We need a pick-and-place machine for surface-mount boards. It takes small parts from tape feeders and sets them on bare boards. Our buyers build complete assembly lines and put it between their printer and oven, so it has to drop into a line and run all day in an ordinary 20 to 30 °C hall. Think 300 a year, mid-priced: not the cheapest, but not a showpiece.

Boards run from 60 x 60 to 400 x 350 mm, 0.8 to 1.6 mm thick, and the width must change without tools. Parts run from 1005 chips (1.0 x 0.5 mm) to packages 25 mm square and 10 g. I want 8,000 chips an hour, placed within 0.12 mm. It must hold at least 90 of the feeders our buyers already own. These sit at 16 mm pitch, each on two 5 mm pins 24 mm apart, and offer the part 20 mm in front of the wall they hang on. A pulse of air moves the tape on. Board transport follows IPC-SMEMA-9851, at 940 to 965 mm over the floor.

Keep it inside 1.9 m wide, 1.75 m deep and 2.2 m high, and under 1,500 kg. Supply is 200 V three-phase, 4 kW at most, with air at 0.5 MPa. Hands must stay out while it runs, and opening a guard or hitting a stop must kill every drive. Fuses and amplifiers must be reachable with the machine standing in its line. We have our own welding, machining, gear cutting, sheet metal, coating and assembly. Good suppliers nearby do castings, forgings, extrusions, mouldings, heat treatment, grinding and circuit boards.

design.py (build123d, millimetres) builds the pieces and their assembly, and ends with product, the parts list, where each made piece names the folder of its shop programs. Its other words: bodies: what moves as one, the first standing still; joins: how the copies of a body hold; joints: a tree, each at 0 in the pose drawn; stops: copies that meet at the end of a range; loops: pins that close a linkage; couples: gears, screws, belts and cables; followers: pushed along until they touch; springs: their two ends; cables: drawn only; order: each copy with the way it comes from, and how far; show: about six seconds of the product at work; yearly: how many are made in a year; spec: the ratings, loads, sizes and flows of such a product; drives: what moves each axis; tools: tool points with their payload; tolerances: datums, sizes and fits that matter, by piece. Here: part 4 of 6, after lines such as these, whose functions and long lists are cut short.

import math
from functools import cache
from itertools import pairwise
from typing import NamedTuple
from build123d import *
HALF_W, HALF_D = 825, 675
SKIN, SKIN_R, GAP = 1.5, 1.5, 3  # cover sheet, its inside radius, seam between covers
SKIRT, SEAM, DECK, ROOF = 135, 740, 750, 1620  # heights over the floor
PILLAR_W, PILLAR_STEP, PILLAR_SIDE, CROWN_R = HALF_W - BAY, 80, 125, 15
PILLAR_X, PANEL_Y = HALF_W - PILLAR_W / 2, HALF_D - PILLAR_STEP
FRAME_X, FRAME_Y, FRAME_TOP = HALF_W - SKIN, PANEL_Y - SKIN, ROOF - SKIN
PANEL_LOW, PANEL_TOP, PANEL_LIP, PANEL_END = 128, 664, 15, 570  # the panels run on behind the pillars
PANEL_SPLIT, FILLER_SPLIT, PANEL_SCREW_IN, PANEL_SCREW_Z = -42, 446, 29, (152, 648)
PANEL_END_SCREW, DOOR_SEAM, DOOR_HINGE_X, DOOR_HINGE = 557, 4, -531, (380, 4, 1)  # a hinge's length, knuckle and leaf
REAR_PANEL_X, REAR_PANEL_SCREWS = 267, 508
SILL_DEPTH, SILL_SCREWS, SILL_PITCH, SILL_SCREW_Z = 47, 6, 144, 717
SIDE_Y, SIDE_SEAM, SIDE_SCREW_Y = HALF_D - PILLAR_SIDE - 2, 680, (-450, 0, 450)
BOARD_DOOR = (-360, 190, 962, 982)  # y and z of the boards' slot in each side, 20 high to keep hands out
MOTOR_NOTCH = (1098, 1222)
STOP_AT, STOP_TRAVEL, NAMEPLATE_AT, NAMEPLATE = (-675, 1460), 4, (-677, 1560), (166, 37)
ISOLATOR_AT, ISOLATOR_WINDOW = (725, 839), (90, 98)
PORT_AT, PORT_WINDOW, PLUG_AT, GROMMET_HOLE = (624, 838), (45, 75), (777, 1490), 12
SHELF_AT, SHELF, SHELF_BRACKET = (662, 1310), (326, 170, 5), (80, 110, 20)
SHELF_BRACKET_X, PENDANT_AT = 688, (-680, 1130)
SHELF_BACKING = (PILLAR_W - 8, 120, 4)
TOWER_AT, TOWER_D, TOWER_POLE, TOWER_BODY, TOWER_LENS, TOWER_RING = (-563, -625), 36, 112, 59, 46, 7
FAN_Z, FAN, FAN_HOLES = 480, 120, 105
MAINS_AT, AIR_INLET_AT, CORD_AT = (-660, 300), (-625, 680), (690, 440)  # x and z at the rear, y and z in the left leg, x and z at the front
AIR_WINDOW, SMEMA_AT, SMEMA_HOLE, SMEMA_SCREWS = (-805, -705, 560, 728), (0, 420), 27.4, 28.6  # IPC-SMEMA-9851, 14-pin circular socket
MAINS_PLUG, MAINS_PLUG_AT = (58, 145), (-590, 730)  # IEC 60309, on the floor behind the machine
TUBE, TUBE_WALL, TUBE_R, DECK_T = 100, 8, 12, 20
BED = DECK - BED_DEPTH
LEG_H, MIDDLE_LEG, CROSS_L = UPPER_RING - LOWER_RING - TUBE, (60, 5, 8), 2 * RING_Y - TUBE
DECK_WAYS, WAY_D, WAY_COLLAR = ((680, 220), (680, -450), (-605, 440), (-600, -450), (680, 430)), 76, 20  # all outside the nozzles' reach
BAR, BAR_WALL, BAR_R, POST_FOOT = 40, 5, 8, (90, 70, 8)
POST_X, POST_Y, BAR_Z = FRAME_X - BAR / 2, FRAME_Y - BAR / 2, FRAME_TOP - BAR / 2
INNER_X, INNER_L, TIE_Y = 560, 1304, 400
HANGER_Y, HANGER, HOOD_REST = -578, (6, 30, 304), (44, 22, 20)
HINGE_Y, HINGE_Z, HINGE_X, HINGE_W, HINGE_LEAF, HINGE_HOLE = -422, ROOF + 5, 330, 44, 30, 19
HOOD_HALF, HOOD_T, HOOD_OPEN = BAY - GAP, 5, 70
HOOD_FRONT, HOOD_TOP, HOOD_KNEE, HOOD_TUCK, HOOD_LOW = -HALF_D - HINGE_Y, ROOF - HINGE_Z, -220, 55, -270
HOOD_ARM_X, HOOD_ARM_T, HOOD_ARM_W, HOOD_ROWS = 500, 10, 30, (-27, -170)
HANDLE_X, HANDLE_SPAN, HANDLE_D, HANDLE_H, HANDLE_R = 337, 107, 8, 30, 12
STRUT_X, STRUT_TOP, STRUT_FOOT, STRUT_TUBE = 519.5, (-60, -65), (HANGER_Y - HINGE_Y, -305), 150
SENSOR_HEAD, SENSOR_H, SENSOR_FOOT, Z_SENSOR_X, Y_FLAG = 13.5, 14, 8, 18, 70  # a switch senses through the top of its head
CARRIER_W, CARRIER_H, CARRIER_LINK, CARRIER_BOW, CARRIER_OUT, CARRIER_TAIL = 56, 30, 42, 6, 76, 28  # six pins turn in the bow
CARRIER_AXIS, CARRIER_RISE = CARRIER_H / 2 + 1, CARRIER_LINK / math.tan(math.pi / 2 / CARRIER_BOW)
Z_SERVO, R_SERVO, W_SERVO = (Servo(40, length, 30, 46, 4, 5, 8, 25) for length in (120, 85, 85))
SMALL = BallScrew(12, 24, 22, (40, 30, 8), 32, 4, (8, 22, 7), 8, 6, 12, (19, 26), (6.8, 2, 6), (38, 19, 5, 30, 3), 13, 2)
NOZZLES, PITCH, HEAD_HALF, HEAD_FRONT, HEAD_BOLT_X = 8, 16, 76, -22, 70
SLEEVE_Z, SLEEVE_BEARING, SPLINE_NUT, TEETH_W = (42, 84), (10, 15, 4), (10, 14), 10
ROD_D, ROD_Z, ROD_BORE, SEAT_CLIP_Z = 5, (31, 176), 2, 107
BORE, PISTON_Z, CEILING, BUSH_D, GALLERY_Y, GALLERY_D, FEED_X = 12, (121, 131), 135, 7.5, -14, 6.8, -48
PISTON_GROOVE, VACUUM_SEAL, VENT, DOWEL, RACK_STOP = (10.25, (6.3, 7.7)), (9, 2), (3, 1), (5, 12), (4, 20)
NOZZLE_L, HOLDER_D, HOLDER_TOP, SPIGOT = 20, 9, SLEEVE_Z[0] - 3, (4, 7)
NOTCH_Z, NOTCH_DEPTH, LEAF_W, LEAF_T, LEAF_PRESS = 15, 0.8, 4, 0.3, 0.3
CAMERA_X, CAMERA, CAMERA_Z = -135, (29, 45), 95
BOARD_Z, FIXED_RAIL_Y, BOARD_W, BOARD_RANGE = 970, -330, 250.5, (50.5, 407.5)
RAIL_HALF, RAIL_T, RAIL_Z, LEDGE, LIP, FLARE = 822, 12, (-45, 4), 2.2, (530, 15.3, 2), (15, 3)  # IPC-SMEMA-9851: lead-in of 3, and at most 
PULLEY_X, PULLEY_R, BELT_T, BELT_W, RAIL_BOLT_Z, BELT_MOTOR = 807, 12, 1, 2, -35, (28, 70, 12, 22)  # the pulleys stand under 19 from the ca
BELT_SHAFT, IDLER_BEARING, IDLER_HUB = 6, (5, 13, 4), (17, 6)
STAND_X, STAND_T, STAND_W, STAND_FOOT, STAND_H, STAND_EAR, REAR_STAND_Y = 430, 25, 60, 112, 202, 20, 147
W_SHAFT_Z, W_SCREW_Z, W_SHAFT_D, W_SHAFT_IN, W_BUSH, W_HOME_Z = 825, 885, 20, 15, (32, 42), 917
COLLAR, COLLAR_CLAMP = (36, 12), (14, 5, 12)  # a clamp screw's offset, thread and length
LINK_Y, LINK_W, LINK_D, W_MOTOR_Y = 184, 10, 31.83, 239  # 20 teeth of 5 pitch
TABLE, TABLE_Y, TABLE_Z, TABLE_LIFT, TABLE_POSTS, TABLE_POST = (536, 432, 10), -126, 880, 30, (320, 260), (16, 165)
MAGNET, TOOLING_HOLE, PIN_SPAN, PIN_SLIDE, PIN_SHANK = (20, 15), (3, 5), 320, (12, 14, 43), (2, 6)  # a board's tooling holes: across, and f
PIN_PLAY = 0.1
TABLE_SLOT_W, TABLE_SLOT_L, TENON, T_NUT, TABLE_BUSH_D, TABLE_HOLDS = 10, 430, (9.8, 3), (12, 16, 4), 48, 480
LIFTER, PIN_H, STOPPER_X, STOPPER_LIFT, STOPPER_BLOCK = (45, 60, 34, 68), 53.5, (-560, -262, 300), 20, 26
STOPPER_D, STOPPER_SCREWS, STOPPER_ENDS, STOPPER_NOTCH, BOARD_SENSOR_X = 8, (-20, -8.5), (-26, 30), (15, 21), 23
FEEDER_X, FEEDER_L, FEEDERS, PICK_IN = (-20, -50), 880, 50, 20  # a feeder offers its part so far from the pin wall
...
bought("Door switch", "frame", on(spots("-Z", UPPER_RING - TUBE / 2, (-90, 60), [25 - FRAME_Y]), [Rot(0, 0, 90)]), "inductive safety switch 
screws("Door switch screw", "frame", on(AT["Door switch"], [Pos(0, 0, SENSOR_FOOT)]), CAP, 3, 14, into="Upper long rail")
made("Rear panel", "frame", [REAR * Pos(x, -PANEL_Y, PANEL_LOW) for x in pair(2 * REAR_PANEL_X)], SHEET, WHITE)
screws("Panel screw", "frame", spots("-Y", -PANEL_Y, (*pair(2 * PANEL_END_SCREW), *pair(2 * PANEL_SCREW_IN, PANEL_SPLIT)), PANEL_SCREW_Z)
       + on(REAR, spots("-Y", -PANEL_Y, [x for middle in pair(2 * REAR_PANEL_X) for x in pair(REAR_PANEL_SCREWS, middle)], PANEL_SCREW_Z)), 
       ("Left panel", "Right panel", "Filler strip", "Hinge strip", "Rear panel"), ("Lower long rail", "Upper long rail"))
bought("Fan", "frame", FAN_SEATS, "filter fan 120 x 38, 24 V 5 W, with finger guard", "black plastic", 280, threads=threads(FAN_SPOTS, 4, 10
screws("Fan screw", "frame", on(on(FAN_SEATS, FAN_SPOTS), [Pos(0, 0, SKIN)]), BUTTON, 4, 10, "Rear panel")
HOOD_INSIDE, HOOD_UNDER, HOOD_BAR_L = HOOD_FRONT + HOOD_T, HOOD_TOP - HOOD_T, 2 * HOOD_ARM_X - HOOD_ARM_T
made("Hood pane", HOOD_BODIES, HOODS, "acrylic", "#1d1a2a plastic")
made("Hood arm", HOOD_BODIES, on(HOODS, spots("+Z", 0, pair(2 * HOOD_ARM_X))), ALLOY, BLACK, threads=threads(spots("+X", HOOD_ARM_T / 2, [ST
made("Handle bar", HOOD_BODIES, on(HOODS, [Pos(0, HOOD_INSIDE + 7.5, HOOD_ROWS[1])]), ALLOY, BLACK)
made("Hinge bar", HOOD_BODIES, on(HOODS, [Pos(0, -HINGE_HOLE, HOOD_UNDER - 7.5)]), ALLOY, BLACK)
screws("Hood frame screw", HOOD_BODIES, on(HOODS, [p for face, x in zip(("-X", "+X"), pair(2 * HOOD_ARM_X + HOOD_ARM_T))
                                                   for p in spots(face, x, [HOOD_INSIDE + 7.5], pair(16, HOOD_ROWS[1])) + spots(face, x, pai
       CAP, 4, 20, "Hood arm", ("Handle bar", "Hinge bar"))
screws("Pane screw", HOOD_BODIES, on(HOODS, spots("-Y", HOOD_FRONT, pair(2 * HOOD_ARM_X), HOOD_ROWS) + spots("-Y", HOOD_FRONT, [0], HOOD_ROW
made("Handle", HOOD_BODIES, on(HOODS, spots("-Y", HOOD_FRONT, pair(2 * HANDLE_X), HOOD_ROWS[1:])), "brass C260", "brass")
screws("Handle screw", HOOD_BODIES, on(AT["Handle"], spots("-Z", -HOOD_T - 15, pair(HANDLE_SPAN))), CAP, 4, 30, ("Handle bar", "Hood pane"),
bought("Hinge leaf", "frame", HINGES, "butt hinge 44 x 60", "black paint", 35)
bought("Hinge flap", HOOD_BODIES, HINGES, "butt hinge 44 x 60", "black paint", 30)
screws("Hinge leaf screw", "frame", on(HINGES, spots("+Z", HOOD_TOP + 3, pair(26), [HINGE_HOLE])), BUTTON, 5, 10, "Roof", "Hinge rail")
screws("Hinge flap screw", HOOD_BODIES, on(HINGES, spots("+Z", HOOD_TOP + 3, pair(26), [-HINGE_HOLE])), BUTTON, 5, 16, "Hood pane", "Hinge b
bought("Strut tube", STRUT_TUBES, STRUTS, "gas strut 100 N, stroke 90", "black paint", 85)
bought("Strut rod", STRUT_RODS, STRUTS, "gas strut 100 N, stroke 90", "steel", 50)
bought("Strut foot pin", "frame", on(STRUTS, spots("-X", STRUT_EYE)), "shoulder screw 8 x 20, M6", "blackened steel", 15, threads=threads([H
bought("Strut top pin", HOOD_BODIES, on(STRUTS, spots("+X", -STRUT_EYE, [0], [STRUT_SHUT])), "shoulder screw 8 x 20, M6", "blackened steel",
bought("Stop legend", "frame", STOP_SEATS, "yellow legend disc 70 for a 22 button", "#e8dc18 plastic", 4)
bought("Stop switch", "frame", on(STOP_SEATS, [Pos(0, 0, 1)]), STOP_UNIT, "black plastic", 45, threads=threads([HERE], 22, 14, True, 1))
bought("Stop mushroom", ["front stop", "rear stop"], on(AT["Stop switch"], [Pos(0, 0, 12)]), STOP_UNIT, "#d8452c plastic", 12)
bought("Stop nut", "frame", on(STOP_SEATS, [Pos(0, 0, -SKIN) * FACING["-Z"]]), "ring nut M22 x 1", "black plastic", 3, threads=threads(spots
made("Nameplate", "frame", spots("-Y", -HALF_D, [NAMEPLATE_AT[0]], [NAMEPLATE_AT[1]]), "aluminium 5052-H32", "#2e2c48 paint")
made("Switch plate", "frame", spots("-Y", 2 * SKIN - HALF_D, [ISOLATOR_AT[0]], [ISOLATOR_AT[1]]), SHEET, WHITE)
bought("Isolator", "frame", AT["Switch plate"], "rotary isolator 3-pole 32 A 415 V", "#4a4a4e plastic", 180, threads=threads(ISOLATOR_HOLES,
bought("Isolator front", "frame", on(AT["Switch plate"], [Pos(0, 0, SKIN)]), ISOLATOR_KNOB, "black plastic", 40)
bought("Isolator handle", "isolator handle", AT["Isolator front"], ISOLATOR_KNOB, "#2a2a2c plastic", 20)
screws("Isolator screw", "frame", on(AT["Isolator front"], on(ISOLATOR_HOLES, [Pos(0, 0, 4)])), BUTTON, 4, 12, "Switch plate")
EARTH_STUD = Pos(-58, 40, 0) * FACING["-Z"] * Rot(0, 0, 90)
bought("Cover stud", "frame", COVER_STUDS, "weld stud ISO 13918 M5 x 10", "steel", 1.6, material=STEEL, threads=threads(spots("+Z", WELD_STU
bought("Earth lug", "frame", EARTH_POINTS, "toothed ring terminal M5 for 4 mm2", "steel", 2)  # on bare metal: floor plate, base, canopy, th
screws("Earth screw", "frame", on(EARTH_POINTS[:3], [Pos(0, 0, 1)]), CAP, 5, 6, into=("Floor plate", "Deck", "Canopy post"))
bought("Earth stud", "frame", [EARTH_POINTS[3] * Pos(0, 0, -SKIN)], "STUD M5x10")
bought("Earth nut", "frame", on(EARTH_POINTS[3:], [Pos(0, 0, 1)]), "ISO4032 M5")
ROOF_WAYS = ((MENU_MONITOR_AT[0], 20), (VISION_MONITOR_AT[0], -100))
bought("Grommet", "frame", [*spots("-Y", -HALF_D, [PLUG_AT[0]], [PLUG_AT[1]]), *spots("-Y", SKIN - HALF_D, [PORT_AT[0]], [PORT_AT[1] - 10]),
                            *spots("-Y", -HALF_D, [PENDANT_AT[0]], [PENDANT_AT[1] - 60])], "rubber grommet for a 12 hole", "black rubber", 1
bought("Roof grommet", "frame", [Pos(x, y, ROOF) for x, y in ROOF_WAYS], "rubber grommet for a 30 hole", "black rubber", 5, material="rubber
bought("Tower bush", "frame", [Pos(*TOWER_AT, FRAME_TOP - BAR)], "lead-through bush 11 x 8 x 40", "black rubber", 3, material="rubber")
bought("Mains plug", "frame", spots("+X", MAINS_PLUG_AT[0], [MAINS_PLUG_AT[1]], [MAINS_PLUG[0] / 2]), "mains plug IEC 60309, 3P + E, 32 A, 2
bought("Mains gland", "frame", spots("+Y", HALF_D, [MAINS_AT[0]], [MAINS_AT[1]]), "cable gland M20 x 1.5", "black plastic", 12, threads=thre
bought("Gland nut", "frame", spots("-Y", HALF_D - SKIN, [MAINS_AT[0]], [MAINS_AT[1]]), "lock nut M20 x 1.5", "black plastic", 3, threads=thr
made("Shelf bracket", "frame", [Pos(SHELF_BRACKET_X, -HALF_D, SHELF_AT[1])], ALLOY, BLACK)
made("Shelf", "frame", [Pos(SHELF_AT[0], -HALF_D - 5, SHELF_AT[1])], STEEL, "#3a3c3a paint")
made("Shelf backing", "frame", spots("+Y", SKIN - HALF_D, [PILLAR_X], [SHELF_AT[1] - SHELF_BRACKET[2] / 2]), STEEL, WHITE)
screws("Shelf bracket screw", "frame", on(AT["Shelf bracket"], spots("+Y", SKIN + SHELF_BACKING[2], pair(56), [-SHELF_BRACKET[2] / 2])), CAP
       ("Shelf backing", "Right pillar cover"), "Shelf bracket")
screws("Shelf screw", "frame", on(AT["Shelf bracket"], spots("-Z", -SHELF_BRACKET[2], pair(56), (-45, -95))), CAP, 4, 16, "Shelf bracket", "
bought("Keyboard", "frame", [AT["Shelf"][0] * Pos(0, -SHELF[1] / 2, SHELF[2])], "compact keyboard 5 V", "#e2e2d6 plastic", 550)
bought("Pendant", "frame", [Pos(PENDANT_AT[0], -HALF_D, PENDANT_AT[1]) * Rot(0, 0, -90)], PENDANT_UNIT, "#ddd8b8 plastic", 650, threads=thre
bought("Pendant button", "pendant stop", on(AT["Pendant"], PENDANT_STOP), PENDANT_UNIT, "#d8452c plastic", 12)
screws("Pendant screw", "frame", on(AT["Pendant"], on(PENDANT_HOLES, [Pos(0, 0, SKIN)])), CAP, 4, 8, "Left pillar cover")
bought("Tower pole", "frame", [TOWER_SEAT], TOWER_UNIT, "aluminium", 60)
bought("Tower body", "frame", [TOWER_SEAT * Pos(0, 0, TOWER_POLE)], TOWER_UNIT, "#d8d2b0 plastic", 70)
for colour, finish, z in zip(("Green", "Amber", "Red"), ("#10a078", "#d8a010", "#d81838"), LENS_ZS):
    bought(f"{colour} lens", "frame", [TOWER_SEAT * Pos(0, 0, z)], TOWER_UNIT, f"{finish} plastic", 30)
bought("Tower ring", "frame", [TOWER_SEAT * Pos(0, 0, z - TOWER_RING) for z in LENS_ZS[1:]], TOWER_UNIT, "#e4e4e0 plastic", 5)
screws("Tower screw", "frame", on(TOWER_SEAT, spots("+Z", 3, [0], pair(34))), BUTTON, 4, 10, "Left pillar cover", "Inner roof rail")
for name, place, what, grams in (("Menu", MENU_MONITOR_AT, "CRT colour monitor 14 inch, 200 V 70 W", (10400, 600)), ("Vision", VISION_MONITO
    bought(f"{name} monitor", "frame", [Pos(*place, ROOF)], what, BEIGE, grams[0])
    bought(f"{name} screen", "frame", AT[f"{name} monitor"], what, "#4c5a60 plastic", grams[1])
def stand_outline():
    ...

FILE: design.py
def make_conveyor_stand():
    _, outside, width = SMALL.bearing
    with BuildPart() as p:
        prism(stand_outline(), "Y", (-STAND_T, 0))
        seats(spots("+Y", 0, [0], [W_SHAFT_Z - BED]), W_SHAFT_D, W_SHAFT_IN)
        seats(spots("+Y", 0, [0], [W_SCREW_Z - BED]), outside - SMALL_NIP, width)
        bores(spots("+Y", 0, [0], [W_SCREW_Z - BED]), outside - 4, STAND_T)
        screw_holes(p, "Conveyor stand")
    return p.part


def make_width_motor_stand():
    with BuildPart() as p:
        prism(stand_outline(), "Y", (-STAND_T, 0))
        seats(spots("+Y", 0, [0], [W_SCREW_Z - BED]), W_SERVO.pilot, STAND_T)
        screw_holes(p, "Width motor stand")
    return p.part


def make_rail_slider():
    with BuildPart() as p:
        prism(rounded(pair(50), (-25, BED + STAND_H - W_SHAFT_Z), 4), "Y", (0, W_BUSH[1]))
        seats(spots("+Y", W_BUSH[1]), W_BUSH[0] - BUSH_NIP, W_BUSH[1])
        seats(spots("+Y", W_BUSH[1], [0], [W_SCREW_Z - W_SHAFT_Z]), SMALL.nut_d, W_BUSH[1])
        screw_holes(p, "Rail slider")
    return p.part


def make_width_shaft():
    with BuildPart() as p:
        rod(W_SHAFT_D, (0, REAR_STAND_Y - FRONT_STAND_Y + 2 * W_SHAFT_IN))
        screw_holes(p, "Width shaft")
    return p.part


def make_stopper_block():
    with BuildPart() as p:
        left, right = pair(STOPPER_NOTCH[0], FIRST_PIN_X - STOPPER_X[1])  # the first locating pin rises through this notch
        prism(outline((STOPPER_ENDS[0], 0), (left, 0), (left, STOPPER_NOTCH[1], 5.5), (right, STOPPER_NOTCH[1], 5.5), (right, 0), (STOPPER_ENDS[1], 0),
                      (STOPPER_ENDS[1], STOPPER_BLOCK), (STOPPER_ENDS[0], STOPPER_BLOCK)), "Z", pair(15))
        screw_holes(p, "Stopper block")
    return p.part


def make_table():
    with BuildPart() as p:
        prism(rounded(pair(TABLE[0]), pair(TABLE[1]), 6), "Z", (0, TABLE[2]))
        for xs in (pair(PIN_SLIDE[0] + 3, FIRST_PIN_X), pair(TABLE_SLOT_L)):
            prism(rounded(xs, pair(TABLE_SLOT_W, PIN_SLIDE_Y - TABLE_Y), 1), "Z", (0, TABLE[2]), CUT)
        prism(rounded((-TABLE[0], STOPPER_X[1] + STOPPER_ENDS[1] + 1), pair(24, FIXED_RAIL_Y + STOPPER_BLOCK + 8 - TABLE_Y), 3), "Z", (0, TABLE[2]), CUT)  # clears the main stopper
        bores(spots("+Z", TABLE[2], pair(TABLE_HOLDS)), CLEARANCE[6], TABLE[2])  # to hold it on the mill
        screw_holes(p, "Table")
    return p.part


def make_table_post():
    with BuildPart() as p:
        rod(TABLE_POST[0], (0, TABLE_POST[1]))
        screw_holes(p, "Table post")
    return p.part


def threaded_tail(d, length, root):
    return (0, -length), (d - 2, -length), (d, 1 - length), (d, -2.5), (root, -2.5), (root, 0)


def make_push_rod():
    length = TABLE_Z - BED - LIFTER[3]
    with BuildPart() as p:
        turned(*threaded_tail(8, 12, 6.2), (20, 0), (20, length - LEAD_IN), (19, length), (0, length))
        screw_holes(p, "Push rod")
    return p.part


def make_backup_pin():
    height = PIN_H - MAGNET[1]
    with BuildPart() as p:
        turned(*threaded_tail(6, 9, 4.5), (8, 0), (8, height - 8), (3, height), (0, height))
    return p.part


def make_pin_slide():
    with BuildPart() as p:
        block(pair(PIN_SLIDE[0]), pair(PIN_SLIDE[1]), (0, PIN_SLIDE[2]))
        block(pair(PIN_SLIDE[0]), pair(TENON[0]), (-TENON[1], 0))
        bores([PIN_SEAT], PIN_SHANK[0], PIN_SHANK[1] + 1)
        screw_holes(p, "Pin slide")
    return p.part


def make_locating_pin():
    d, shank, deep, board = TOOLING_HOLE[0] - PIN_PLAY, PIN_SHANK[0] - 2 * BOND, PIN_SHANK[1], PIN_H - PIN_SLIDE[2]
    with BuildPart() as p:
        turned((0, -deep), (shank - 0.6, -deep), (shank, 0.3 - deep), (shank, 0), (d, 0), (d, board + 1.6), (d / 2, board + 3), (0, board + 3))
    return p.part


# ================================================================ made pieces: feeder plates and camera stand
def make_feeder_cheek():
    with BuildPart() as p:
        block(pair(FEEDER_CHEEK[0]), (-FEEDER_BASE[0], PIN_WALL[0]), (0, FEEDER_CHEEK[1]))
        screw_holes(p, "Feeder cheek")
    return p.part


def make_feeder_base():
    front, thick = -FEEDER_BASE[0], FEEDER_BASE[1]
    with BuildPart() as p:
        prism(outline((front, 0), (PIN_WALL[0], 0), (PIN_WALL[0], thick), (front + 12, thick), (front, thick - 10)), "X", pair(FEEDER_L))
        screw_holes(p, "Feeder base")
    return p.part

def make_air_bar():
    with BuildPart() as p:
        prism(outline((-AIR_BAR[0], 0), (0, 0), (0, AIR_BAR[1]), (-AIR_BAR[0], AIR_BAR[1], 2)), "X", pair(AIR_BAR_L))
        bores(spots("+X", AIR_BAR_L / 2, [AIR_BORE_Y], [AIR_BORE_Z]), AIR_BAR_BORE, AIR_BAR_L)  # the gallery
        bores([AT["Air bar"][0].inverse() * end for end in AIR_BAR_ENDS[:2]], 12, 14)
        seats(spots("+Y", 0, BANK_FEEDS, [AIR_BORE_Z]), STEM_D, -AIR_BORE_Y)  # from the gallery to the valve banks
        seats(spots("+Y", 0, FEEDER_XS, [AIR_BORE_Z]), STEM_D, -PORT_Y)  # from each valve to its nipple
        bores(spots("+Z", AIR_BAR[1], FEEDER_XS, [PORT_Y]), 5, AIR_BAR[1] - AIR_BORE_Z + 3)
        screw_holes(p, "Air bar")
    return p.part


def make_pin_wall():
    with BuildPart() as p:
        block(pair(AIR_BAR_L), (0, PIN_WALL[0]), (0, PIN_WALL[1]))
        bores(spots("-Y", 0, FEEDER_XS, PIN_ROWS), 5, 12)  # for the two locating pins of each tape feeder, 24 apart
        bores(spots("-Y", 0, FEEDER_XS + BANK_FEEDS, [AIR_BORE_Z]), STEM_D + 1, PIN_WALL[0])  # for the valve banks' stems
        screw_holes(p, "Pin wall")
    return p.part


def make_camera_stand():
    width, foot, height, thick = CAMERA_STAND
    with BuildPart() as p:
        prism(folded([(-foot, 0), (thick, 0), (thick, height)], thick, thick), "X", (-65, width - 65))
        bores(REJECT_THREADS, 4, thick)
        screw_holes(p, "Camera stand")
    return p.part


def make_reject_box():
    bend = SKIN + SKIN_R + 0.5
    with BuildPart() as p:
        prism(folded([(-60, 26), (-60, 0), (0, 0), (0, 50)], SKIN, SKIN_R), "X", pair(60 - 2 * bend))
        prism(folded([(-30, 26), (-30, 0), (30, 0), (30, 26)], SKIN, SKIN_R), "Y", (bend - 60, -bend))
        bores(REJECT_HOLES, CLEARANCE[4], SKIN)
    return p.part


def make_floor_plate():
    with BuildPart() as p:
        prism(rounded(pair(FLOOR[0]), pair(FLOOR[1]), 10), "Z", (0, FLOOR[2]))
        for x in row(5, 40, -300) + row(5, 40, 300):  # air inlet
            prism(rounded(pair(12, x), (-420, -260), 5), "Z", (0, FLOOR[2]), CUT)
        screw_holes(p, "Floor plate")
    return p.part


def make_upright():
    length, foot, height, thick = UPRIGHT
    with BuildPart() as p:
        prism(folded([(-thick, height), (-thick, 0), (foot, 0)], thick, thick), "X", pair(length))
        screw_holes(p, "Upright")
    return p.part


# ================================================================ made pieces: canopy
def canopy_bar(name, axis, span, holes=()):
    with BuildPart() as p:
        box_tube(BAR, BAR_WALL, BAR_R, axis, span)
        for places, d, depth in holes:
            bores(places, d, depth)
        screw_holes(p, name)
    return p.part


def make_canopy_post():
    return canopy_bar("Canopy post", "Z", (0, FRAME_TOP - BAR - DECK - POST_FOOT[2]))


def make_outer_roof_rail():
    return canopy_bar("Outer roof rail", "Y", pair(2 * FRAME_Y))


def make_inner_roof_rail():
    return canopy_bar("Inner roof rail", "Y", pair(INNER_L), [(spots("+Z", BAR / 2, [TOWER_AT[0] + INNER_X], [TOWER_AT[1]]), 11, BAR)])


def make_hinge_rail():
    return canopy_bar("Hinge rail", "X", pair(2 * INNER_X - BAR))


def make_roof_tie():
    return canopy_bar("Roof tie", "X", pair(POST_X - INNER_X - BAR), [(spots("-Z", -BAR / 2), 7, BAR_WALL + 1)])


def make_post_foot():
    with BuildPart() as p:
        prism(rounded(pair(POST_FOOT[0]), pair(POST_FOOT[1]), 4), "Z", (0, POST_FOOT[2]))
        screw_holes(p, "Post foot")
    return p.part


def make_strut_hanger():
    thick, width, length = HANGER
    with BuildPart() as p:
        block(pair(thick), pair(width), (-width / 2, length - width / 2))
        bores(spots("+X", thick / 2), 6, thick)
    return p.part


def make_hood_rest():
    with BuildPart() as p:
        block((-HOOD_REST[0], 0), pair(HOOD_REST[1]), (-HOOD_REST[2], 0))
        screw_holes(p, "Hood rest")
    return p.part


# ================================================================ made pieces: covers
def window(xs, zs, radius):
    prism(rounded(xs, zs, radius), "Y", (0, SKIN), CUT)


def pillar_channel(hand, height):
    """A pillar's face with its two returns; hand is the side of the outer one."""
    edge = hand * PILLAR_W / 2
    prism(folded([(-edge, PILLAR_STEP - 2), (-edge, 0), (edge, 0), (edge, PILLAR_SIDE)], SKIN, SKIN_R), "Z", (0, height))


def pillar_with_crown(hand):
    """An upper pillar: the face rolls over into the roof, and the returns follow its curve."""
    top, bend = ROOF - UPPER_Z, SKIN + SKIN_R
    knee, rise = top - CROWN_R, math.sqrt(CROWN_R**2 - (CROWN_R - bend) ** 2)
    pillar_channel(hand, knee)
    prism(folded([(0, knee - 5), (0, top), (HALF_D + HINGE_Y, top)], SKIN, CROWN_R - SKIN), "X", pair(PILLAR_W - 2 * bend))
    for side, depth in ((-hand, PILLAR_STEP - 2), (hand, PILLAR_SIDE)):
        with BuildSketch() as cheek:
            with BuildLine():
                Polyline((bend, knee + rise), (bend, knee), (depth, knee), (depth, top), (CROWN_R, top))
                RadiusArc((bend, knee + rise), (CROWN_R, top), CROWN_R)
            make_face()
        prism(cheek.sketch, "X", (side * PILLAR_W / 2, side * (PILLAR_W / 2 - SKIN)))


def face_hole(hand, x, z, d, bottom):
    bores(spots("-Y", 0, [hand * (abs(x) - PILLAR_X)], [z - bottom]), d, SKIN)


def stop_hole():
    bores(spots("-Y", 0, [STOP_AT[0] + PILLAR_X], [STOP_AT[1] - UPPER_Z]), 22.4, SKIN)  # for a 22 button


def make_left_pillar_cover():
    with BuildPart() as p:
        pillar_with_crown(-1)
        stop_hole()
        bores(spots("+Z", ROOF - UPPER_Z, [TOWER_AT[0] + PILLAR_X], [TOWER_AT[1] + HALF_D]), 11, SKIN)
        face_hole(-1, PENDANT_AT[0], PENDANT_AT[1] - 60, GROMMET_HOLE, UPPER_Z)
        screw_holes(p, "Left pillar cover")
    return p.part


def make_right_pillar_cover():
    with BuildPart() as p:
        pillar_with_crown(1)
        block((-PILLAR_W / 2, 6 - PILLAR_W / 2), (0, PILLAR_STEP), [z - UPPER_Z for z in MOTOR_NOTCH], CUT)
        for (x, z), (wide, high) in ((ISOLATOR_AT, ISOLATOR_WINDOW), (PORT_AT, PORT_WINDOW)):
            window(pair(wide, x - PILLAR_X), pair(high, z - UPPER_Z), 4)
        bores(spots("-Y", 0, [PLUG_AT[0] - PILLAR_X], [PLUG_AT[1] - UPPER_Z]), GROMMET_HOLE, SKIN)
        screw_holes(p, "Right pillar cover")
    return p.part


def make_rear_right_pillar_cover():
    with BuildPart() as p:
        pillar_with_crown(-1)
        stop_hole()
        screw_holes(p, "Rear right pillar cover")
    return p.part


def make_rear_left_pillar_cover():
    with BuildPart() as p:
        pillar_with_crown(1)
        screw_holes(p, "Rear left pillar cover")
    return p.part


def leg_cover(name, hand, at=None, d=0, opening=None):
    with BuildPart() as p:
        pillar_channel(hand, SEAM - GAP / 2 - SKIRT)
        if opening:
            window([x + PILLAR_X for x in opening[:2]], [z - SKIRT for z in opening[2:]], 8)
        if at:
            face_hole(hand, *at, d, SKIRT)
        if name.startswith("Rear"):
            bores(on(SMEMA_SEAT, [Pos(0, 0, SKIN)]), SMEMA_HOLE, SKIN)
        screw_holes(p, name)
    return p.part


def make_left_leg_cover():
    return leg_cover("Left leg cover", -1, opening=AIR_WINDOW)  # to the air unit's knobs and bowls


def make_right_leg_cover():
    return leg_cover("Right leg cover", 1, CORD_AT, GROMMET_HOLE)


def make_rear_right_leg_cover():
    return leg_cover("Rear right leg cover", -1)


def make_rear_left_leg_cover():
    return leg_cover("Rear left leg cover", 1, MAINS_AT, 20.4)


def flanged_face(xs, height, flanged):
    """A panel whose upright edges are folded back where they pass between the frame's rails, with a relief at each end of a fold."""
    left, right = xs
    prism(folded([(left, PANEL_LIP), (left, 0), (right, 0), (right, PANEL_LIP)], SKIN, SKIN_R), "Z", flanged)
    block((left + 4, right - 4), (0, SKIN), (0, height))
    block(xs, (0, SKIN), (0, flanged[0] - SKIN))
    block(xs, (0, SKIN), (flanged[1] + SKIN, height))


def base_panel(name, xs, low=PANEL_LOW):
    with BuildPart() as p:
        flanged_face(xs, PANEL_TOP - low, (FLOOR_Z + 5 - low, FLOOR_Z + LEG_H - 5 - low))
        if name == "Rear panel":  # the fan's outlet
            for z in row(9, 11):
                window(pair(2 * math.sqrt((FAN / 2 - 3) ** 2 - (abs(z) + 3) ** 2)), pair(6, FAN_Z - low + z), 2.5)
        screw_holes(p, name)
    return p.part


def make_left_panel():
    return base_panel("Left panel", (DOOR_HINGE_X - PANEL_SPLIT + DOOR_SEAM / 2, -DOOR_SEAM / 2))


def make_right_panel():
    return base_panel("Right panel", (DOOR_SEAM / 2, FILLER_SPLIT - PANEL_SPLIT - DOOR_SEAM / 2))


def make_filler_strip():
    return base_panel("Filler strip", (DOOR_SEAM / 2, PANEL_END - FILLER_SPLIT), SKIRT)


def make_hinge_strip():
    return base_panel("Hinge strip", (-PANEL_END - DOOR_HINGE_X, -DOOR_SEAM / 2), SKIRT)


def make_rear_panel():
    return base_panel("Rear panel", pair(2 * REAR_PANEL_X - GAP))


def upper_side(name, hand):
    low = SIDE_SEAM + GAP / 2
    with BuildPart() as p:
        flanged_face(pair(2 * SIDE_Y), FRAME_TOP - low, (DECK + 14 - low, FRAME_TOP - BAR - 6 - low))
        window([hand * y for y in BOARD_DOOR[:2]], [z - low for z in BOARD_DOOR[2:]], 4)
        screw_holes(p, name)
    return p.part


def make_left_upper_side():
    return upper_side("Left upper side", -1)


def make_right_upper_side():
    return upper_side("Right upper side", 1)


def make_lower_side():
    with BuildPart() as p:
        block(pair(2 * SIDE_Y), (0, SKIN), (0, SIDE_SEAM - GAP / 2 - SKIRT))
        for x in row(3, 120):
            for z in row(5, 16, 190):
                window(pair(100, x), pair(6, z), 2.5)
        screw_holes(p, "Lower side")
    return p.part


def make_roof():
    with BuildPart() as p:
        block(pair(2 * HALF_W), pair(2 * TIE_Y + BAR), (0, SKIN))
        bores([Pos(x, y, SKIN) for x, y in ROOF_WAYS], 30, SKIN)
        screw_holes(p, "Roof")
    return p.part


def make_sill_cover():
    with BuildPart() as p:
        prism(folded([(0, SEAM + 1 - DECK - SKIN), (0, 0), (SILL_DEPTH + SKIN_R, 0)], SKIN, SKIN_R), "X", pair(2 * PANEL_END))
        screw_holes(p, "Sill cover")
    return p.part


def make_sill_strip():
    low = PANEL_TOP + GAP
    with BuildPart() as p:
        block(pair(2 * PANEL_END), (0, SKIN), (0, SEAM - 1 - low))
        with BuildSketch(Plane.XZ):  # open slots, so that it drops out when its screws are eased
            with Locations(*[(x, SILL_SCREW_Z - low + 20) for x in row(SILL_SCREWS, SILL_PITCH)]):
                SlotCenterToCenter(40, CLEARANCE[6], rotation=90)
        extrude(amount=-SKIN, mode=CUT)
    return p.part


def make_nameplate():
    with BuildPart() as p:
        prism(rounded(pair(NAMEPLATE[0]), pair(NAMEPLATE[1]), 5), "Z", (0, 1))
    return p.part


def make_switch_plate():
    port = PORT_AT[0] - ISOLATOR_AT[0]
    with BuildPart() as p:
        prism(rounded((port - PORT_WINDOW[0] / 2 - 16, ISOLATOR_WINDOW[0] / 2 + 16), pair(ISOLATOR_WINDOW[1] + 32), 4), "Z", (0, SKIN))
        bores([Pos(0, 0, SKIN), Pos(port, PORT_AT[1] - 10 - ISOLATOR_AT[1], SKIN)], GROMMET_HOLE, SKIN)
        bores([EARTH_STUD], 5, SKIN)
        screw_holes(p, "Switch plate")
    return p.part


def make_shelf_backing():
    """Spreads the weight of an arm on the shelf over the pillar's face."""
    with BuildPart() as p:
        prism(rounded(pair(SHELF_BACKING[0]), pair(SHELF_BACKING[1]), 4), "Z", (0, SHELF_BACKING[2]))
        screw_holes(p, "Shelf backing")
    return p.part


def make_shelf_bracket():
    with BuildPart() as p:
        block(pair(SHELF_BRACKET[0]), (-SHELF_BRACKET[1], 0), (-SHELF_BRACKET[2], 0))
        screw_holes(p, "Shelf bracket")
    return p.part


def make_shelf():
    with BuildPart() as p:
        prism(rounded(pair(SHELF[0]), (-SHELF[1], 0), 6), "Z", (0, SHELF[2]))
        screw_holes(p, "Shelf")
    return p.part


# ================================================================ made pieces: hood
def make_hood_pane():
    with BuildPart() as p:
        prism(folded([(-2, HOOD_TOP), (HOOD_FRONT, HOOD_TOP), (HOOD_FRONT, HOOD_KNEE), (HOOD_FRONT + HOOD_TUCK, HOOD_LOW)], HOOD_T, CROWN_R - HOOD_T), "X", pair(2 * HOOD_HALF))
        screw_holes(p, "Hood pane", 1)  # acrylic grows more with heat than its frame
    return p.part


def make_hood_arm():
    (pin_y, pin_z), under, low = STRUT_TOP, HOOD_UNDER - HOOD_ARM_W, HOOD_ROWS[1] - 15
    with BuildPart() as p:
        prism(outline((-4, HOOD_UNDER), (HOOD_INSIDE, HOOD_UNDER, 11), (HOOD_INSIDE, low), (HOOD_INSIDE + HOOD_ARM_W, low, 5), (HOOD_INSIDE + HOOD_ARM_W, under, 30),
                      (pin_y - 11, under, 8), (pin_y - 11, pin_z - 11, 10), (pin_y + 11, pin_z - 11, 10), (pin_y + 11, under, 8), (-4, under, 5)), "X", pair(HOOD_ARM_T))
        bores(spots("+X", HOOD_ARM_T / 2, [pin_y], [pin_z]), 6, HOOD_ARM_T)
        screw_holes(p, "Hood arm")
    return p.part


def make_handle_bar():
    with BuildPart() as p:
        block(pair(HOOD_BAR_L), pair(15), pair(30))
        screw_holes(p, "Handle bar")
    return p.part


def make_hinge_bar():
    with BuildPart() as p:
        block(pair(HOOD_BAR_L), pair(30), pair(15))
        screw_holes(p, "Hinge bar")
    return p.part


def make_handle():
    left, right = pair(HANDLE_SPAN)
    with BuildPart() as p:
        with BuildLine(Plane.XZ):
            FilletPolyline((left, 0), (left, HANDLE_H), (right, HANDLE_H), (right, 0), radius=HANDLE_R)
        with BuildSketch():
            with Locations((left, 0)):
                Circle(HANDLE_D / 2)
        sweep()
        screw_holes(p, "Handle")
    return p.part


# ================================================================ bought parts: fasteners, bearings and seals
def fastener(name):
    standard, d, length = SCREWS[name][:3]
    return standard_screw(standard, d, length)


@cache
def standard_screw(standard, d, length):
    with BuildPart() as p:
        turned((0, -length), (0.8 * d, -length), (d, 0.1 * d - length), (d, 0), (0, 0))
        if standard == CAP:
            head, key = CAP_HEAD[d]
            turned((0, 0), (head, 0), (head, 0.9 * d), (head - 0.2 * d, d), (0, d))
            hexagon(key, (0.45 * d, d), CUT)
        elif standard == BUTTON:
            head, key = BUTTON_HEAD[d]
            turned((0, 0), (head, 0), (head, 0.1 * d), (0.8 * head, 0.38 * d), (0.5 * head, 0.55 * d), (0, 0.55 * d))
            hexagon(key, (0.2 * d, d), CUT)
        else:
            hexagon(d / 2, (-0.4 * length, 0), CUT)
    return p.part


def ring(bore, outside, height):
    with BuildPart() as p:
        rod(outside, (0, height))
        rod(bore, (0, height), CUT)
    return p.part


def hex_nut(d, across, height):
    with BuildPart() as p:
        hexagon(across, (0, height))
        rod(d, (0, height), CUT)
    return p.part


def weld_stud(d, length, flange_d, flange_t):
    with BuildPart() as p:
        turned((0, 0), (flange_d, 0), (flange_d, flange_t), (d, flange_t), (d, length - LEAD_IN), (d - 2 * LEAD_IN, length), (0, length))
    return p.part


def dowel(d, length):
    with BuildPart() as p:
        turned((0, 0), (0.8 * d, 0), (d, 0.1 * d), (d, length - 0.1 * d), (0.8 * d, length), (0, length))
    return p.part


def inner_ring(bore, outside, width):
    land = bore + 0.32 * (outside - bore)
    with BuildPart() as p:
        turned((bore + 0.6, 0), (land, 0), (land, width), (bore + 0.6, width), (bore, width - 0.3), (bore, 0.3))
    return p.part


def outer_ring(bore, outside, width):
    """With its balls and shields, which lie a little under its faces."""
    near, land = bore + 0.32 * (outside - bore) + 0.2, outside - 0.3 * (outside - bore)
    with BuildPart() as p:
        turned((near, 0.3), (land, 0.3), (land, 0), (outside, 0), (outside, width), (land, width), (land, width - 0.3), (near, width - 0.3))
    return p.part


def clip(groove, outside, thick, opening):
    with BuildPart() as p:
        add(ring(groove, outside, thick))
        block((0, outside), pair(opening), (0, thick), CUT)
    return p.part


def o_ring(bore, cord):
    with BuildPart() as p:
        Torus((bore + cord) / 2, cord / 2)
    return p.part


def lip_seal():
    outside, height = VACUUM_SEAL[0] + 0.2, VACUUM_SEAL[1]
    with BuildPart() as p:
        turned((outside, 0), (outside, height), (ROD_D + 1, height), (ROD_D - 0.2, 0.6), (ROD_D + 0.6, 0.3), (ROD_D + 1.6, height - 0.7), (outside - 1.2, height - 0.7), (outside - 1.2, 0))
    return p.part


def mains_plug():
    across, length = MAINS_PLUG
    with BuildPart() as p:
        turned((0, 0), (22, 0), (30, 22), (across - 6, 45), (across - 6, length - 55), (across, length - 55), (across, length - 45), (across - 2, length - 45), (across - 2, length), (0, length))
        bores(spots("+Z", length), across - 9, 40)
        with Locations(*circle_of("+Z", length - 40, 25, (0, 90, 180, 270))):
            Cylinder(3, 36, align=(Align.CENTER, Align.CENTER, Align.MIN))
    return p.part


def lead_bush():
    with BuildPart() as p:
        turned((8, -1.5), (14, -1.5), (14, 0), (11, 0), (11, BAR), (8, BAR))
    return p.part


def grommet(hole, outside, bore):
    with BuildPart() as p:
        turned((bore, 1.5), (outside, 1.5), (outside, 0), (hole, 0), (hole, -SKIN), (hole + 2, -SKIN), (hole, -SKIN - 2), (bore, -SKIN - 2))
    return p.part


def deck_bush():
    """Its collar keeps dropped parts out of the base."""
    bore, outside = WAY_D - 6, WAY_D + 6
    with BuildPart() as p:
        turned((bore, WAY_COLLAR), (WAY_D, WAY_COLLAR), (WAY_D, 2), (outside, 2), (outside, 0), (WAY_D, 0), (WAY_D, -DECK_T), (WAY_D + 2, -DECK_T), (WAY_D, -DECK_T - 2), (bore, -DECK_T - 2))
    return p.part


def earth_lug():
    with BuildPart() as p:
        add(ring(5.3, 10, 1))
        block((4, 10), pair(5), (0, 1))
        block((8, 18), pair(5), (0, 5))  # the crimped barrel
    return p.part


def fitting(thread, length, across, height, tube):
    with BuildPart() as p:
        rod(thread, (-length, 0))
        hexagon(across, (0, height * 0.45))
        rod(across - 1, (0, height))
        rod(tube / 2, (-length, height), CUT)
        rod(tube, (height / 3, height), CUT)
    return p.part


def inlet_elbow():
    """Its hose comes up from below, inside the leg."""
    outlet = spots("-X", -22, [0], [10])
    with BuildPart() as p:
        rod(12, (-9, 0))
        hexagon(17, (0, 5))
        rod(14, (0, 17))
        bosses(spots("-X", 0, [0], [10]), 14, 22)
        rod(4, (-9, 10), CUT)
        bores(outlet, 4, 22)
        bores(outlet, 8, 14)
    return p.part


def shoulder_screw(thread, shoulder, head, key):
    """Each as (across, long)."""
    top = shoulder[1] + head[1]
    with BuildPart() as p:
        turned((0, -thread[1]), (thread[0], -thread[1]), (thread[0], 0), (shoulder[0], 0), shoulder, (head[0], shoulder[1]), (head[0], top), (0, top))
        hexagon(key, (top - 0.64 * head[1], top), CUT)
    return p.part


def thumb_screw():
    with BuildPart() as p:
        turned((0, -6), (4, -6), (4, 0), (15, 0), (16, 0.5), (16, 3), (15, 3.5), (0, 3.5))
    return p.part


def t_nut():
    with BuildPart() as p:
        block(pair(T_NUT[0]), pair(T_NUT[1]), (-T_NUT[2], 0))
        block(pair(T_NUT[0]), pair(TENON[0]), (0, TENON[1]))
        rod(4, (-T_NUT[2], TENON[1]), CUT)
    return p.part


# ================================================================ bought units: guides, screws and motors
def rail_section(guide, play=0):
    half, top = guide.rail_w / 2 + play, guide.rail_h + play
    side = [(half, 0), (half, 0.3 * guide.rail_h - play), (0.72 * guide.rail_w / 2 + play, 0.42 * guide.rail_h), (0.72 * guide.rail_w / 2 + play, 0.58 * guide.rail_h - play), (half, 0.72 * guide.rail_h - play), (half, top)]
    return outline(*side, *[(-u, v) for u, v in reversed(side)])


def guide_rail(guide):
    with BuildPart() as p:
        prism(rail_section(guide), "X", pair(guide.length))
        bores(rail_holes(guide), guide.hole, guide.rail_h)
        bores(rail_holes(guide), guide.counterbore, guide.sunk)
    return p.part


def guide_block(guide):
    under = 0.3 * guide.rail_h
    with BuildPart() as p:
        block(pair(0.72 * guide.block_l), pair(guide.block_w), (under, guide.block_h))
        block(pair(guide.block_l), pair(guide.block_w - 1), (under, guide.block_h - 0.5))  # end caps with their wipers
        prism(rail_section(guide, 0.04), "X", pair(guide.block_l), CUT)
        bores(block_holes(guide), guide.screw, guide.thread_l)
    return p.part


def ball_screw(screw, length, tail=True):
    """The groove is not drawn"""
    (bore, _, width), end = screw.bearing, screw_end(screw)
    far = [(bore, length), (bore, length + width), (bore - 0.7, length + width), (bore - 0.7, length + width + 1.1), (bore, length + width + 1.1), (bore, length + width + 4), (0, length + width + 4)]
    with BuildPart() as p:
        turned((0, -end), (screw.end_d, -end), (screw.end_d, screw.end_l - end), (bore, screw.end_l - end), (bore, 0), (screw.d, 0), (screw.d, length), *(far if tail else [(0, length)]))
    return p.part


def width_ball_screw():
    (bore, _, width), length = SMALL.bearing, REAR_STAND_Y - FRONT_STAND_Y
    end = W_MOTOR_Y - W_SERVO.reach - 2 - FRONT_STAND_Y
    with BuildPart() as p:
        turned((0, -width), (bore, -width), (bore, 0), (SMALL.d, 0), (SMALL.d, length), (bore, length), (bore, end - SMALL.end_l), (SMALL.end_d, end - SMALL.end_l), (SMALL.end_d, end), (0, end))
    return p.part


def ball_nut(screw):
    across, flats, thick = screw.flange
    with BuildPart() as p:
        rod(across, (0, thick))
        for side in (-1, 1):
            block(pair(across), (side * flats / 2, side * across), (0, thick), CUT)
        rod(screw.nut_d - PLAY, (-screw.nut_l, 0))
        rod(screw.d + 0.08, (-screw.nut_l, thick), CUT)
        bores(nut_holes(screw), CLEARANCE[screw.screw], thick)
    return p.part


def lock_nut(screw):
    """Its nose bears on the inner ring; its hexagon stands clear of the housing's shoulder."""
    (bore, outside, _), length = screw.bearing, screw.lock_l - 2
    with BuildPart() as p:
        rod(bore + 0.3 * (outside - bore), (0, length))
        hexagon(screw.lock_flats, (screw.shoulder, length))
        rod(bore, (0, length), CUT)
    return p.part


def slit_hubs(clamp, zs, width, outside):
    for z in zs:
        block(pair(1), (0, outside), pair(width, z), CUT)
    bores(clamp_holes(clamp, zs, outside), CAP_HEAD[clamp[1]][0] + 0.4, outside - 0.8 * clamp[1])
    bores(clamp_holes(clamp, zs), CLEARANCE[clamp[1]], 0.8 * clamp[1])
    bores(clamp_holes(clamp, zs), clamp[1], outside)


def collar():
    with BuildPart() as p:
        add(ring(W_SHAFT_D, *COLLAR))
        slit_hubs(COLLAR_CLAMP, [COLLAR[1] / 2], COLLAR[1], COLLAR[0])
    return p.part


def buffer(across, height, screw, seat):
    with BuildPart() as p:
        add(ring(1.05 * screw, across, height))
        rod(CAP_HEAD[screw][0] + 1, (seat, height), CUT)
    return p.part


def stud_buffer(across, length, thread, stud):
    with BuildPart() as p:
        turned((0, -stud), (thread, -stud), (thread, 0), (across, 0), (across, length, 2), (0, length))
    return p.part


def coupling(screw, servo):
    """The motor's shaft enters from -z, the screw's from +z."""
    outside, length = screw.coupling
    with BuildPart() as p:
        rod(outside, pair(length))
        rod(outside, pair(length / 5), CUT)
        rod(outside - 2, pair(length / 5))
        bores(spots("+Z", length / 2), screw.end_d, length / 2)
        bores(spots("-Z", -length / 2), servo.shaft, length / 2)
        slit_hubs(screw.clamp, hubs(screw), 0.4 * length, outside)
    return p.part


def servo_motor(servo):
    side, cap = servo.flange, 0.27 * servo.length
    inner = servo.circle / math.sqrt(2) - CAP_HEAD[servo.screw][0] - 1.6  # clears the flange's screws
    with BuildPart() as p:
        prism(rounded(pair(side), pair(side), 3), "Z", (-servo.plate, 0))
        prism(notched(side, inner), "Z", (cap - servo.length, -servo.plate))
        prism(notched(side - 4, inner - 2), "Z", (-servo.length, cap - servo.length))  # the encoder's cap
        block(pair(side / 2), (0, 0.78 * side), (-servo.length + 3, -servo.length + 1.8 * cap))  # sockets for power and encoder
        rod(servo.pilot - PLAY, (0, 2.5))
        rod(servo.shaft + 0.1, (-0.85 * servo.length, 2.5), CUT)
        rod(0.5 * side + 1, (-0.6 * servo.length - 1, -0.2 * servo.length + 1), CUT)
        bores(flange_holes(servo), CLEARANCE[servo.screw], servo.plate)
    return p.part


def servo_rotor(servo):
    with BuildPart() as p:
        rod(servo.shaft, (-0.85 * servo.length, servo.reach))
        rod(0.5 * servo.flange, (-0.6 * servo.length, -0.2 * servo.length))
    return p.part


def spline_section(play=0):
    with BuildSketch() as section:
        Circle((ROD_D - PLAY) / 2 + play)
        with GridLocations(ROD_D + 0.4, 0, 2, 1):
            Circle(0.6 - play, mode=CUT)
    return section.sketch


def spline_nut():
    with BuildPart() as p:
        rod(SPLINE_NUT[0], (0, SPLINE_NUT[1]))
        prism(spline_section(0.03), "Z", (0, SPLINE_NUT[1]), CUT)
    return p.part


def spline_shaft():
    thread, seat, lift, top = (z - ROD_Z[0] for z in (HOLDER_TOP, SEAT_CLIP_Z, PISTON_Z[1], ROD_Z[1]))
    shank = ROD_D - PLAY
    with BuildPart() as p:
        rod(4, (0, thread))
        prism(spline_section(), "Z", (thread, seat - 0.65))
        turned((0, seat - 0.65), (3.2, seat - 0.65), (3.2, seat), (shank, seat), (shank, lift), (3.2, lift), (3.2, lift + 0.65), (shank, lift + 0.65), (shank, top - 0.5), (shank - 1, top), (0, top))
        rod(ROD_BORE, (0, top), CUT)
    return p.part


def nozzle_clip():
    face, reach, slant = HOLDER_D / 2, NOTCH_DEPTH - 0.05, LEAF_T * math.sqrt(2)
    apex = NOTCH_Z - NOZZLE_L + 0.05 + LEAF_PRESS
    leaf = ((0, 12), (0, apex + reach), (-reach, apex), (1 - reach, apex - 1), (1 - reach + slant / 2, apex - 1 + slant / 2), (slant - reach, apex), (LEAF_T, apex + reach + LEAF_T - slant), (LEAF_T, 12))
    with BuildPart() as p:
        rod(HOLDER_D + 2 * LEAF_T - 0.1, (7, 12))
        for side in (-1, 1):
            prism(outline(*[(side * (face + y), z) for y, z in leaf]), "X", pair(LEAF_W))
        rod(HOLDER_D - 0.1, (7, 12), CUT)
    return p.part


def head_valve(screw_heights, ports, height, tower):
    """Sits on the block's two ports with its own gasket; its coils stand forward, above the screws."""
    second = screw_heights[1] - screw_heights[0]
    with BuildPart() as p:
        block(pair(15), (-15, 0), (-12 if tower else -6, height))
        block(pair(15), (-34, -15), (second + 5, height))
        block(pair(9), (-40, -34), (height - 10, height - 2))  # keyed plug
        if tower:
            bosses([Pos(0, -24, height)], 12, tower)  # filter
        bores(spots("+Y", 0, [0], (0, second)), CLEARANCE[2.5], 15)
        bores(spots("+Y", 0, [0], [z - screw_heights[0] for z in ports]), 2, 3)
    return p.part


def sensor(height=12):
    with BuildPart() as p:
        block((-8, 22), pair(12), (0, SENSOR_FOOT))
        block((5, 22), pair(12), (SENSOR_FOOT, height))
        rod(CLEARANCE[3], (0, SENSOR_FOOT), CUT)
    return p.part


def mark_camera():
    side, height = CAMERA
    with BuildPart() as p:
        block(pair(side), pair(side), (0, height))
        turned((0, 0), (26, 0), (26, -22), (22, -22), (22, -60), (33, -60), (33, -74), (27, -74), (16, -64), (0, -64))
        bores(CAMERA_HOLES, 3, 7)
    return p.part


def chain_cheeks(outside, length):
    with BuildSketch() as cheek:
        with Locations((length / 2, 0)):
            SlotCenterToCenter(length, CARRIER_H)
    for side in (-1, 1):
        prism(cheek.sketch, "Y", (side * outside, side * (outside - 3)))


def chain_link(inner):
    """Two cheeks and two cross bars; an inner link has the pins, an outer link their eyes."""
    outside = CARRIER_W / 2 - (3.2 if inner else 0)
    with BuildPart() as p:
        chain_cheeks(outside, CARRIER_LINK)
        for side in (-1, 1):
            block(pair(10, CARRIER_LINK / 2), pair(2 * outside), (side * CARRIER_H / 2, side * (CARRIER_H / 2 - 3)))
        if inner:
            bosses(spots("+Y", outside, (0, CARRIER_LINK)) + spots("-Y", -outside, (0, CARRIER_LINK)), 10, 3.2)
        else:
            bores(spots("+Y", outside, (0, CARRIER_LINK)), 10.2, CARRIER_W)
    return p.part


def chain_end():
    with BuildPart() as p:
        chain_cheeks(CARRIER_W / 2, CARRIER_TAIL)
        block(pair(24, CARRIER_TAIL), pair(CARRIER_W), (-CARRIER_AXIS, 3 - CARRIER_AXIS))
        block(pair(5, CARRIER_TAIL + 8), pair(CARRIER_W), (9, 11))  # strain relief: the leads are tied to this bar
        bores(spots("+Y", CARRIER_W / 2), 10.2, CARRIER_W)
        bores(CARRIER_HOLES, CLEARANCE[4], 3)
    return p.part

# ================================================================ bought units: conveyor, air and cameras
def belt(span, inside, thick, width):
    with BuildPart() as p:
        with BuildSketch(Plane.XZ):
            SlotCenterToCenter(span, inside + 2 * thick)
            SlotCenterToCenter(span, inside, mode=CUT)
        extrude(amount=width / 2, both=True)
    return p.part


def link_pulley():
    """The teeth are not drawn"""
    edge = LINK_W / 2 + 0.5
    with BuildPart() as p:
        turned((8, -edge - 1), (LINK_D + 5, -edge - 1), (LINK_D + 5, -edge), (LINK_D, -edge), (LINK_D, edge), (LINK_D + 5, edge), (LINK_D + 5, edge + 1), (22, edge + 1), (22, 14), (8, 14))
        bores(LINK_SET_SCREW, 4, 11)
    return p.part


def belt_motor():
    with BuildPart() as p:
        turned((0, -BELT_MOTOR[1]), (BELT_MOTOR[0] - 2, -BELT_MOTOR[1]), (BELT_MOTOR[0] - 2, -26), (BELT_MOTOR[0], -26), (BELT_MOTOR[0], 0), (BELT_MOTOR[2] - PLAY, 0), (BELT_MOTOR[2] - PLAY, 5), (0, 5))
        rod(BELT_SHAFT + 0.1, (-20, 5), CUT)
        bores(BELT_MOTOR_HOLES, 3, 7)
    return p.part


def belt_motor_shaft():
    with BuildPart() as p:
        rod(BELT_SHAFT, (-20, RAIL_T + 14))
    return p.part


def stopper_cylinder():
    with BuildPart() as p:
        block((STOPPER_SCREWS[0] - 4, 12), pair(16), (-45, 7))
        rod(10, (-40, STOPPER_LIFT - 34), CUT)
        rod(4.1, (-40, 7), CUT)
        bores(spots("+Y", 8, STOPPER_SCREWS), CLEARANCE[3], 16)
    return p.part


def stopper_rod():
    with BuildPart() as p:
        turned((0, -40), (9.9, -40), (9.9, -34), (4, -34), (4, 13), (STOPPER_D, 13), (STOPPER_D, 25), (0, 25))
    return p.part


def lifter():
    side, height, holes, _ = LIFTER
    with BuildPart() as p:
        prism(rounded(pair(side), pair(side), 4), "Z", (0, height))
        for z in (14, 14 + TABLE_LIFT):  # reed switches
            block(pair(6), (side / 2, side / 2 + 4), pair(20, z))
        rod(32, (8, 20 + TABLE_LIFT), CUT)
        rod(16.1, (8, height), CUT)
        bores(spots("+Z", height, pair(holes), pair(holes)), CLEARANCE[5], height)
    return p.part


def lifter_rod():
    with BuildPart() as p:
        turned((0, 8), (31.9, 8), (31.9, 20), (16, 20), (16, LIFTER[3]), (0, LIFTER[3]))
        bores(spots("+Z", LIFTER[3]), 8, 14)
    return p.part


def table_bush():
    with BuildPart() as p:
        turned((TABLE_POST[0] + 0.05, 0), (TABLE_BUSH_D, 0), (TABLE_BUSH_D, 6), (26, 6), (26, 37), (TABLE_POST[0] + 0.05, 37))
        bores(circle_of("+Z", 6, 38), CLEARANCE[4], 6)
    return p.part


def pot_magnet():
    with BuildPart() as p:
        rod(MAGNET[0], (0, MAGNET[1]))
        bores(spots("+Z", MAGNET[1]), 6, 11)
    return p.part


def feeder_port():
    with BuildPart() as p:
        turned((2, -6), (5, -6), (5, 0), (8, 0), (8, 11), (11.5, 14), (11.5, 34), (8, 38), (2, 38))
    return p.part


def feeder_valve_bank():
    """Its stems, each with an O-ring, pass through the pin wall into the air bar: one takes air from the gallery, the others lead to the nipples."""
    (length, depth), (low, high), stations = BANK, BANK_Z, row(FEEDERS // 2, PITCH)
    stems = spots("-Y", 0, stations + [PITCH / 2], [AIR_BORE_Z])
    with BuildPart() as p:
        block(pair(length), (0, 10), BANK_Z)
        block(pair(length), (0, depth), (high - 15, high))  # the driver, with a keyed socket on each end of its top
        for x in stations:
            block(pair(PITCH - 1, x), (10, depth), (low, high - 16))
        bosses(stems, STEM_D - STEM_PLAY, PIN_WALL[0] + STEM_IN)
        bores(on(stems, [Pos(0, 0, PIN_WALL[0] + STEM_IN)]), 2.5, PIN_WALL[0] + STEM_IN)
        bores(BANK_HOLES, CLEARANCE[4], depth)
    return p.part


def feeder_air_valve():
    with BuildPart() as p:
        block(pair(42), pair(22), (0, 6))
        block(pair(22), pair(40), (0, 20))
        rod(24, (20, 32))
        bores(spots("+Z", 6, pair(32)), CLEARANCE[4], 6)
    return p.part


def line_camera():
    with BuildPart() as p:
        block(pair(60), (-65, 0), (0, 50))
        bosses([Pos(0, -35, 50)], 42, 65)
        bores(LINE_HOLES, 4, 9)
    return p.part


def camera_light():
    with BuildPart() as p:
        block(pair(110), (-70, 0), (0, 60))
        prism(outline((-6, 0), (6, 0), (45, 60), (-45, 60)), "Y", (-58, -12), CUT)
        bores(LIGHT_HOLES, 4, 9)
    return p.part


def valve_island():
    with BuildPart() as p:
        block(pair(110), pair(60), (0, 20))
        for x in row(4, 19):
            block(pair(18, x), pair(80), (20, 52))
        bores(spots("+Z", 20, pair(96)), CLEARANCE[5], 20)
    return p.part


def air_unit():
    y = AIR_UNIT_Y
    with BuildPart() as p:
        block(pair(120), (-4, 0), (-18, 38))
        block(AIR_UNIT_ENDS, (y - 20, 0), pair(36))
        bosses([Pos(x, y, -110) for x in pair(44, -20)], 38, 92)  # filter and separator bowls
        bosses([Pos(-48, y, 18)], 24, 22)  # shut-off knob
        bosses([Pos(0, y, 18)], 32, 34)  # regulator knob
        block((22, 40), pair(22, y), (18, 48))  # the dump valve's coil
        bores(spots("-X", AIR_UNIT_ENDS[0], [y]), 12, 12)
        bores(AIR_UNIT_HOLES, CLEARANCE[6], 4)
    return p.part
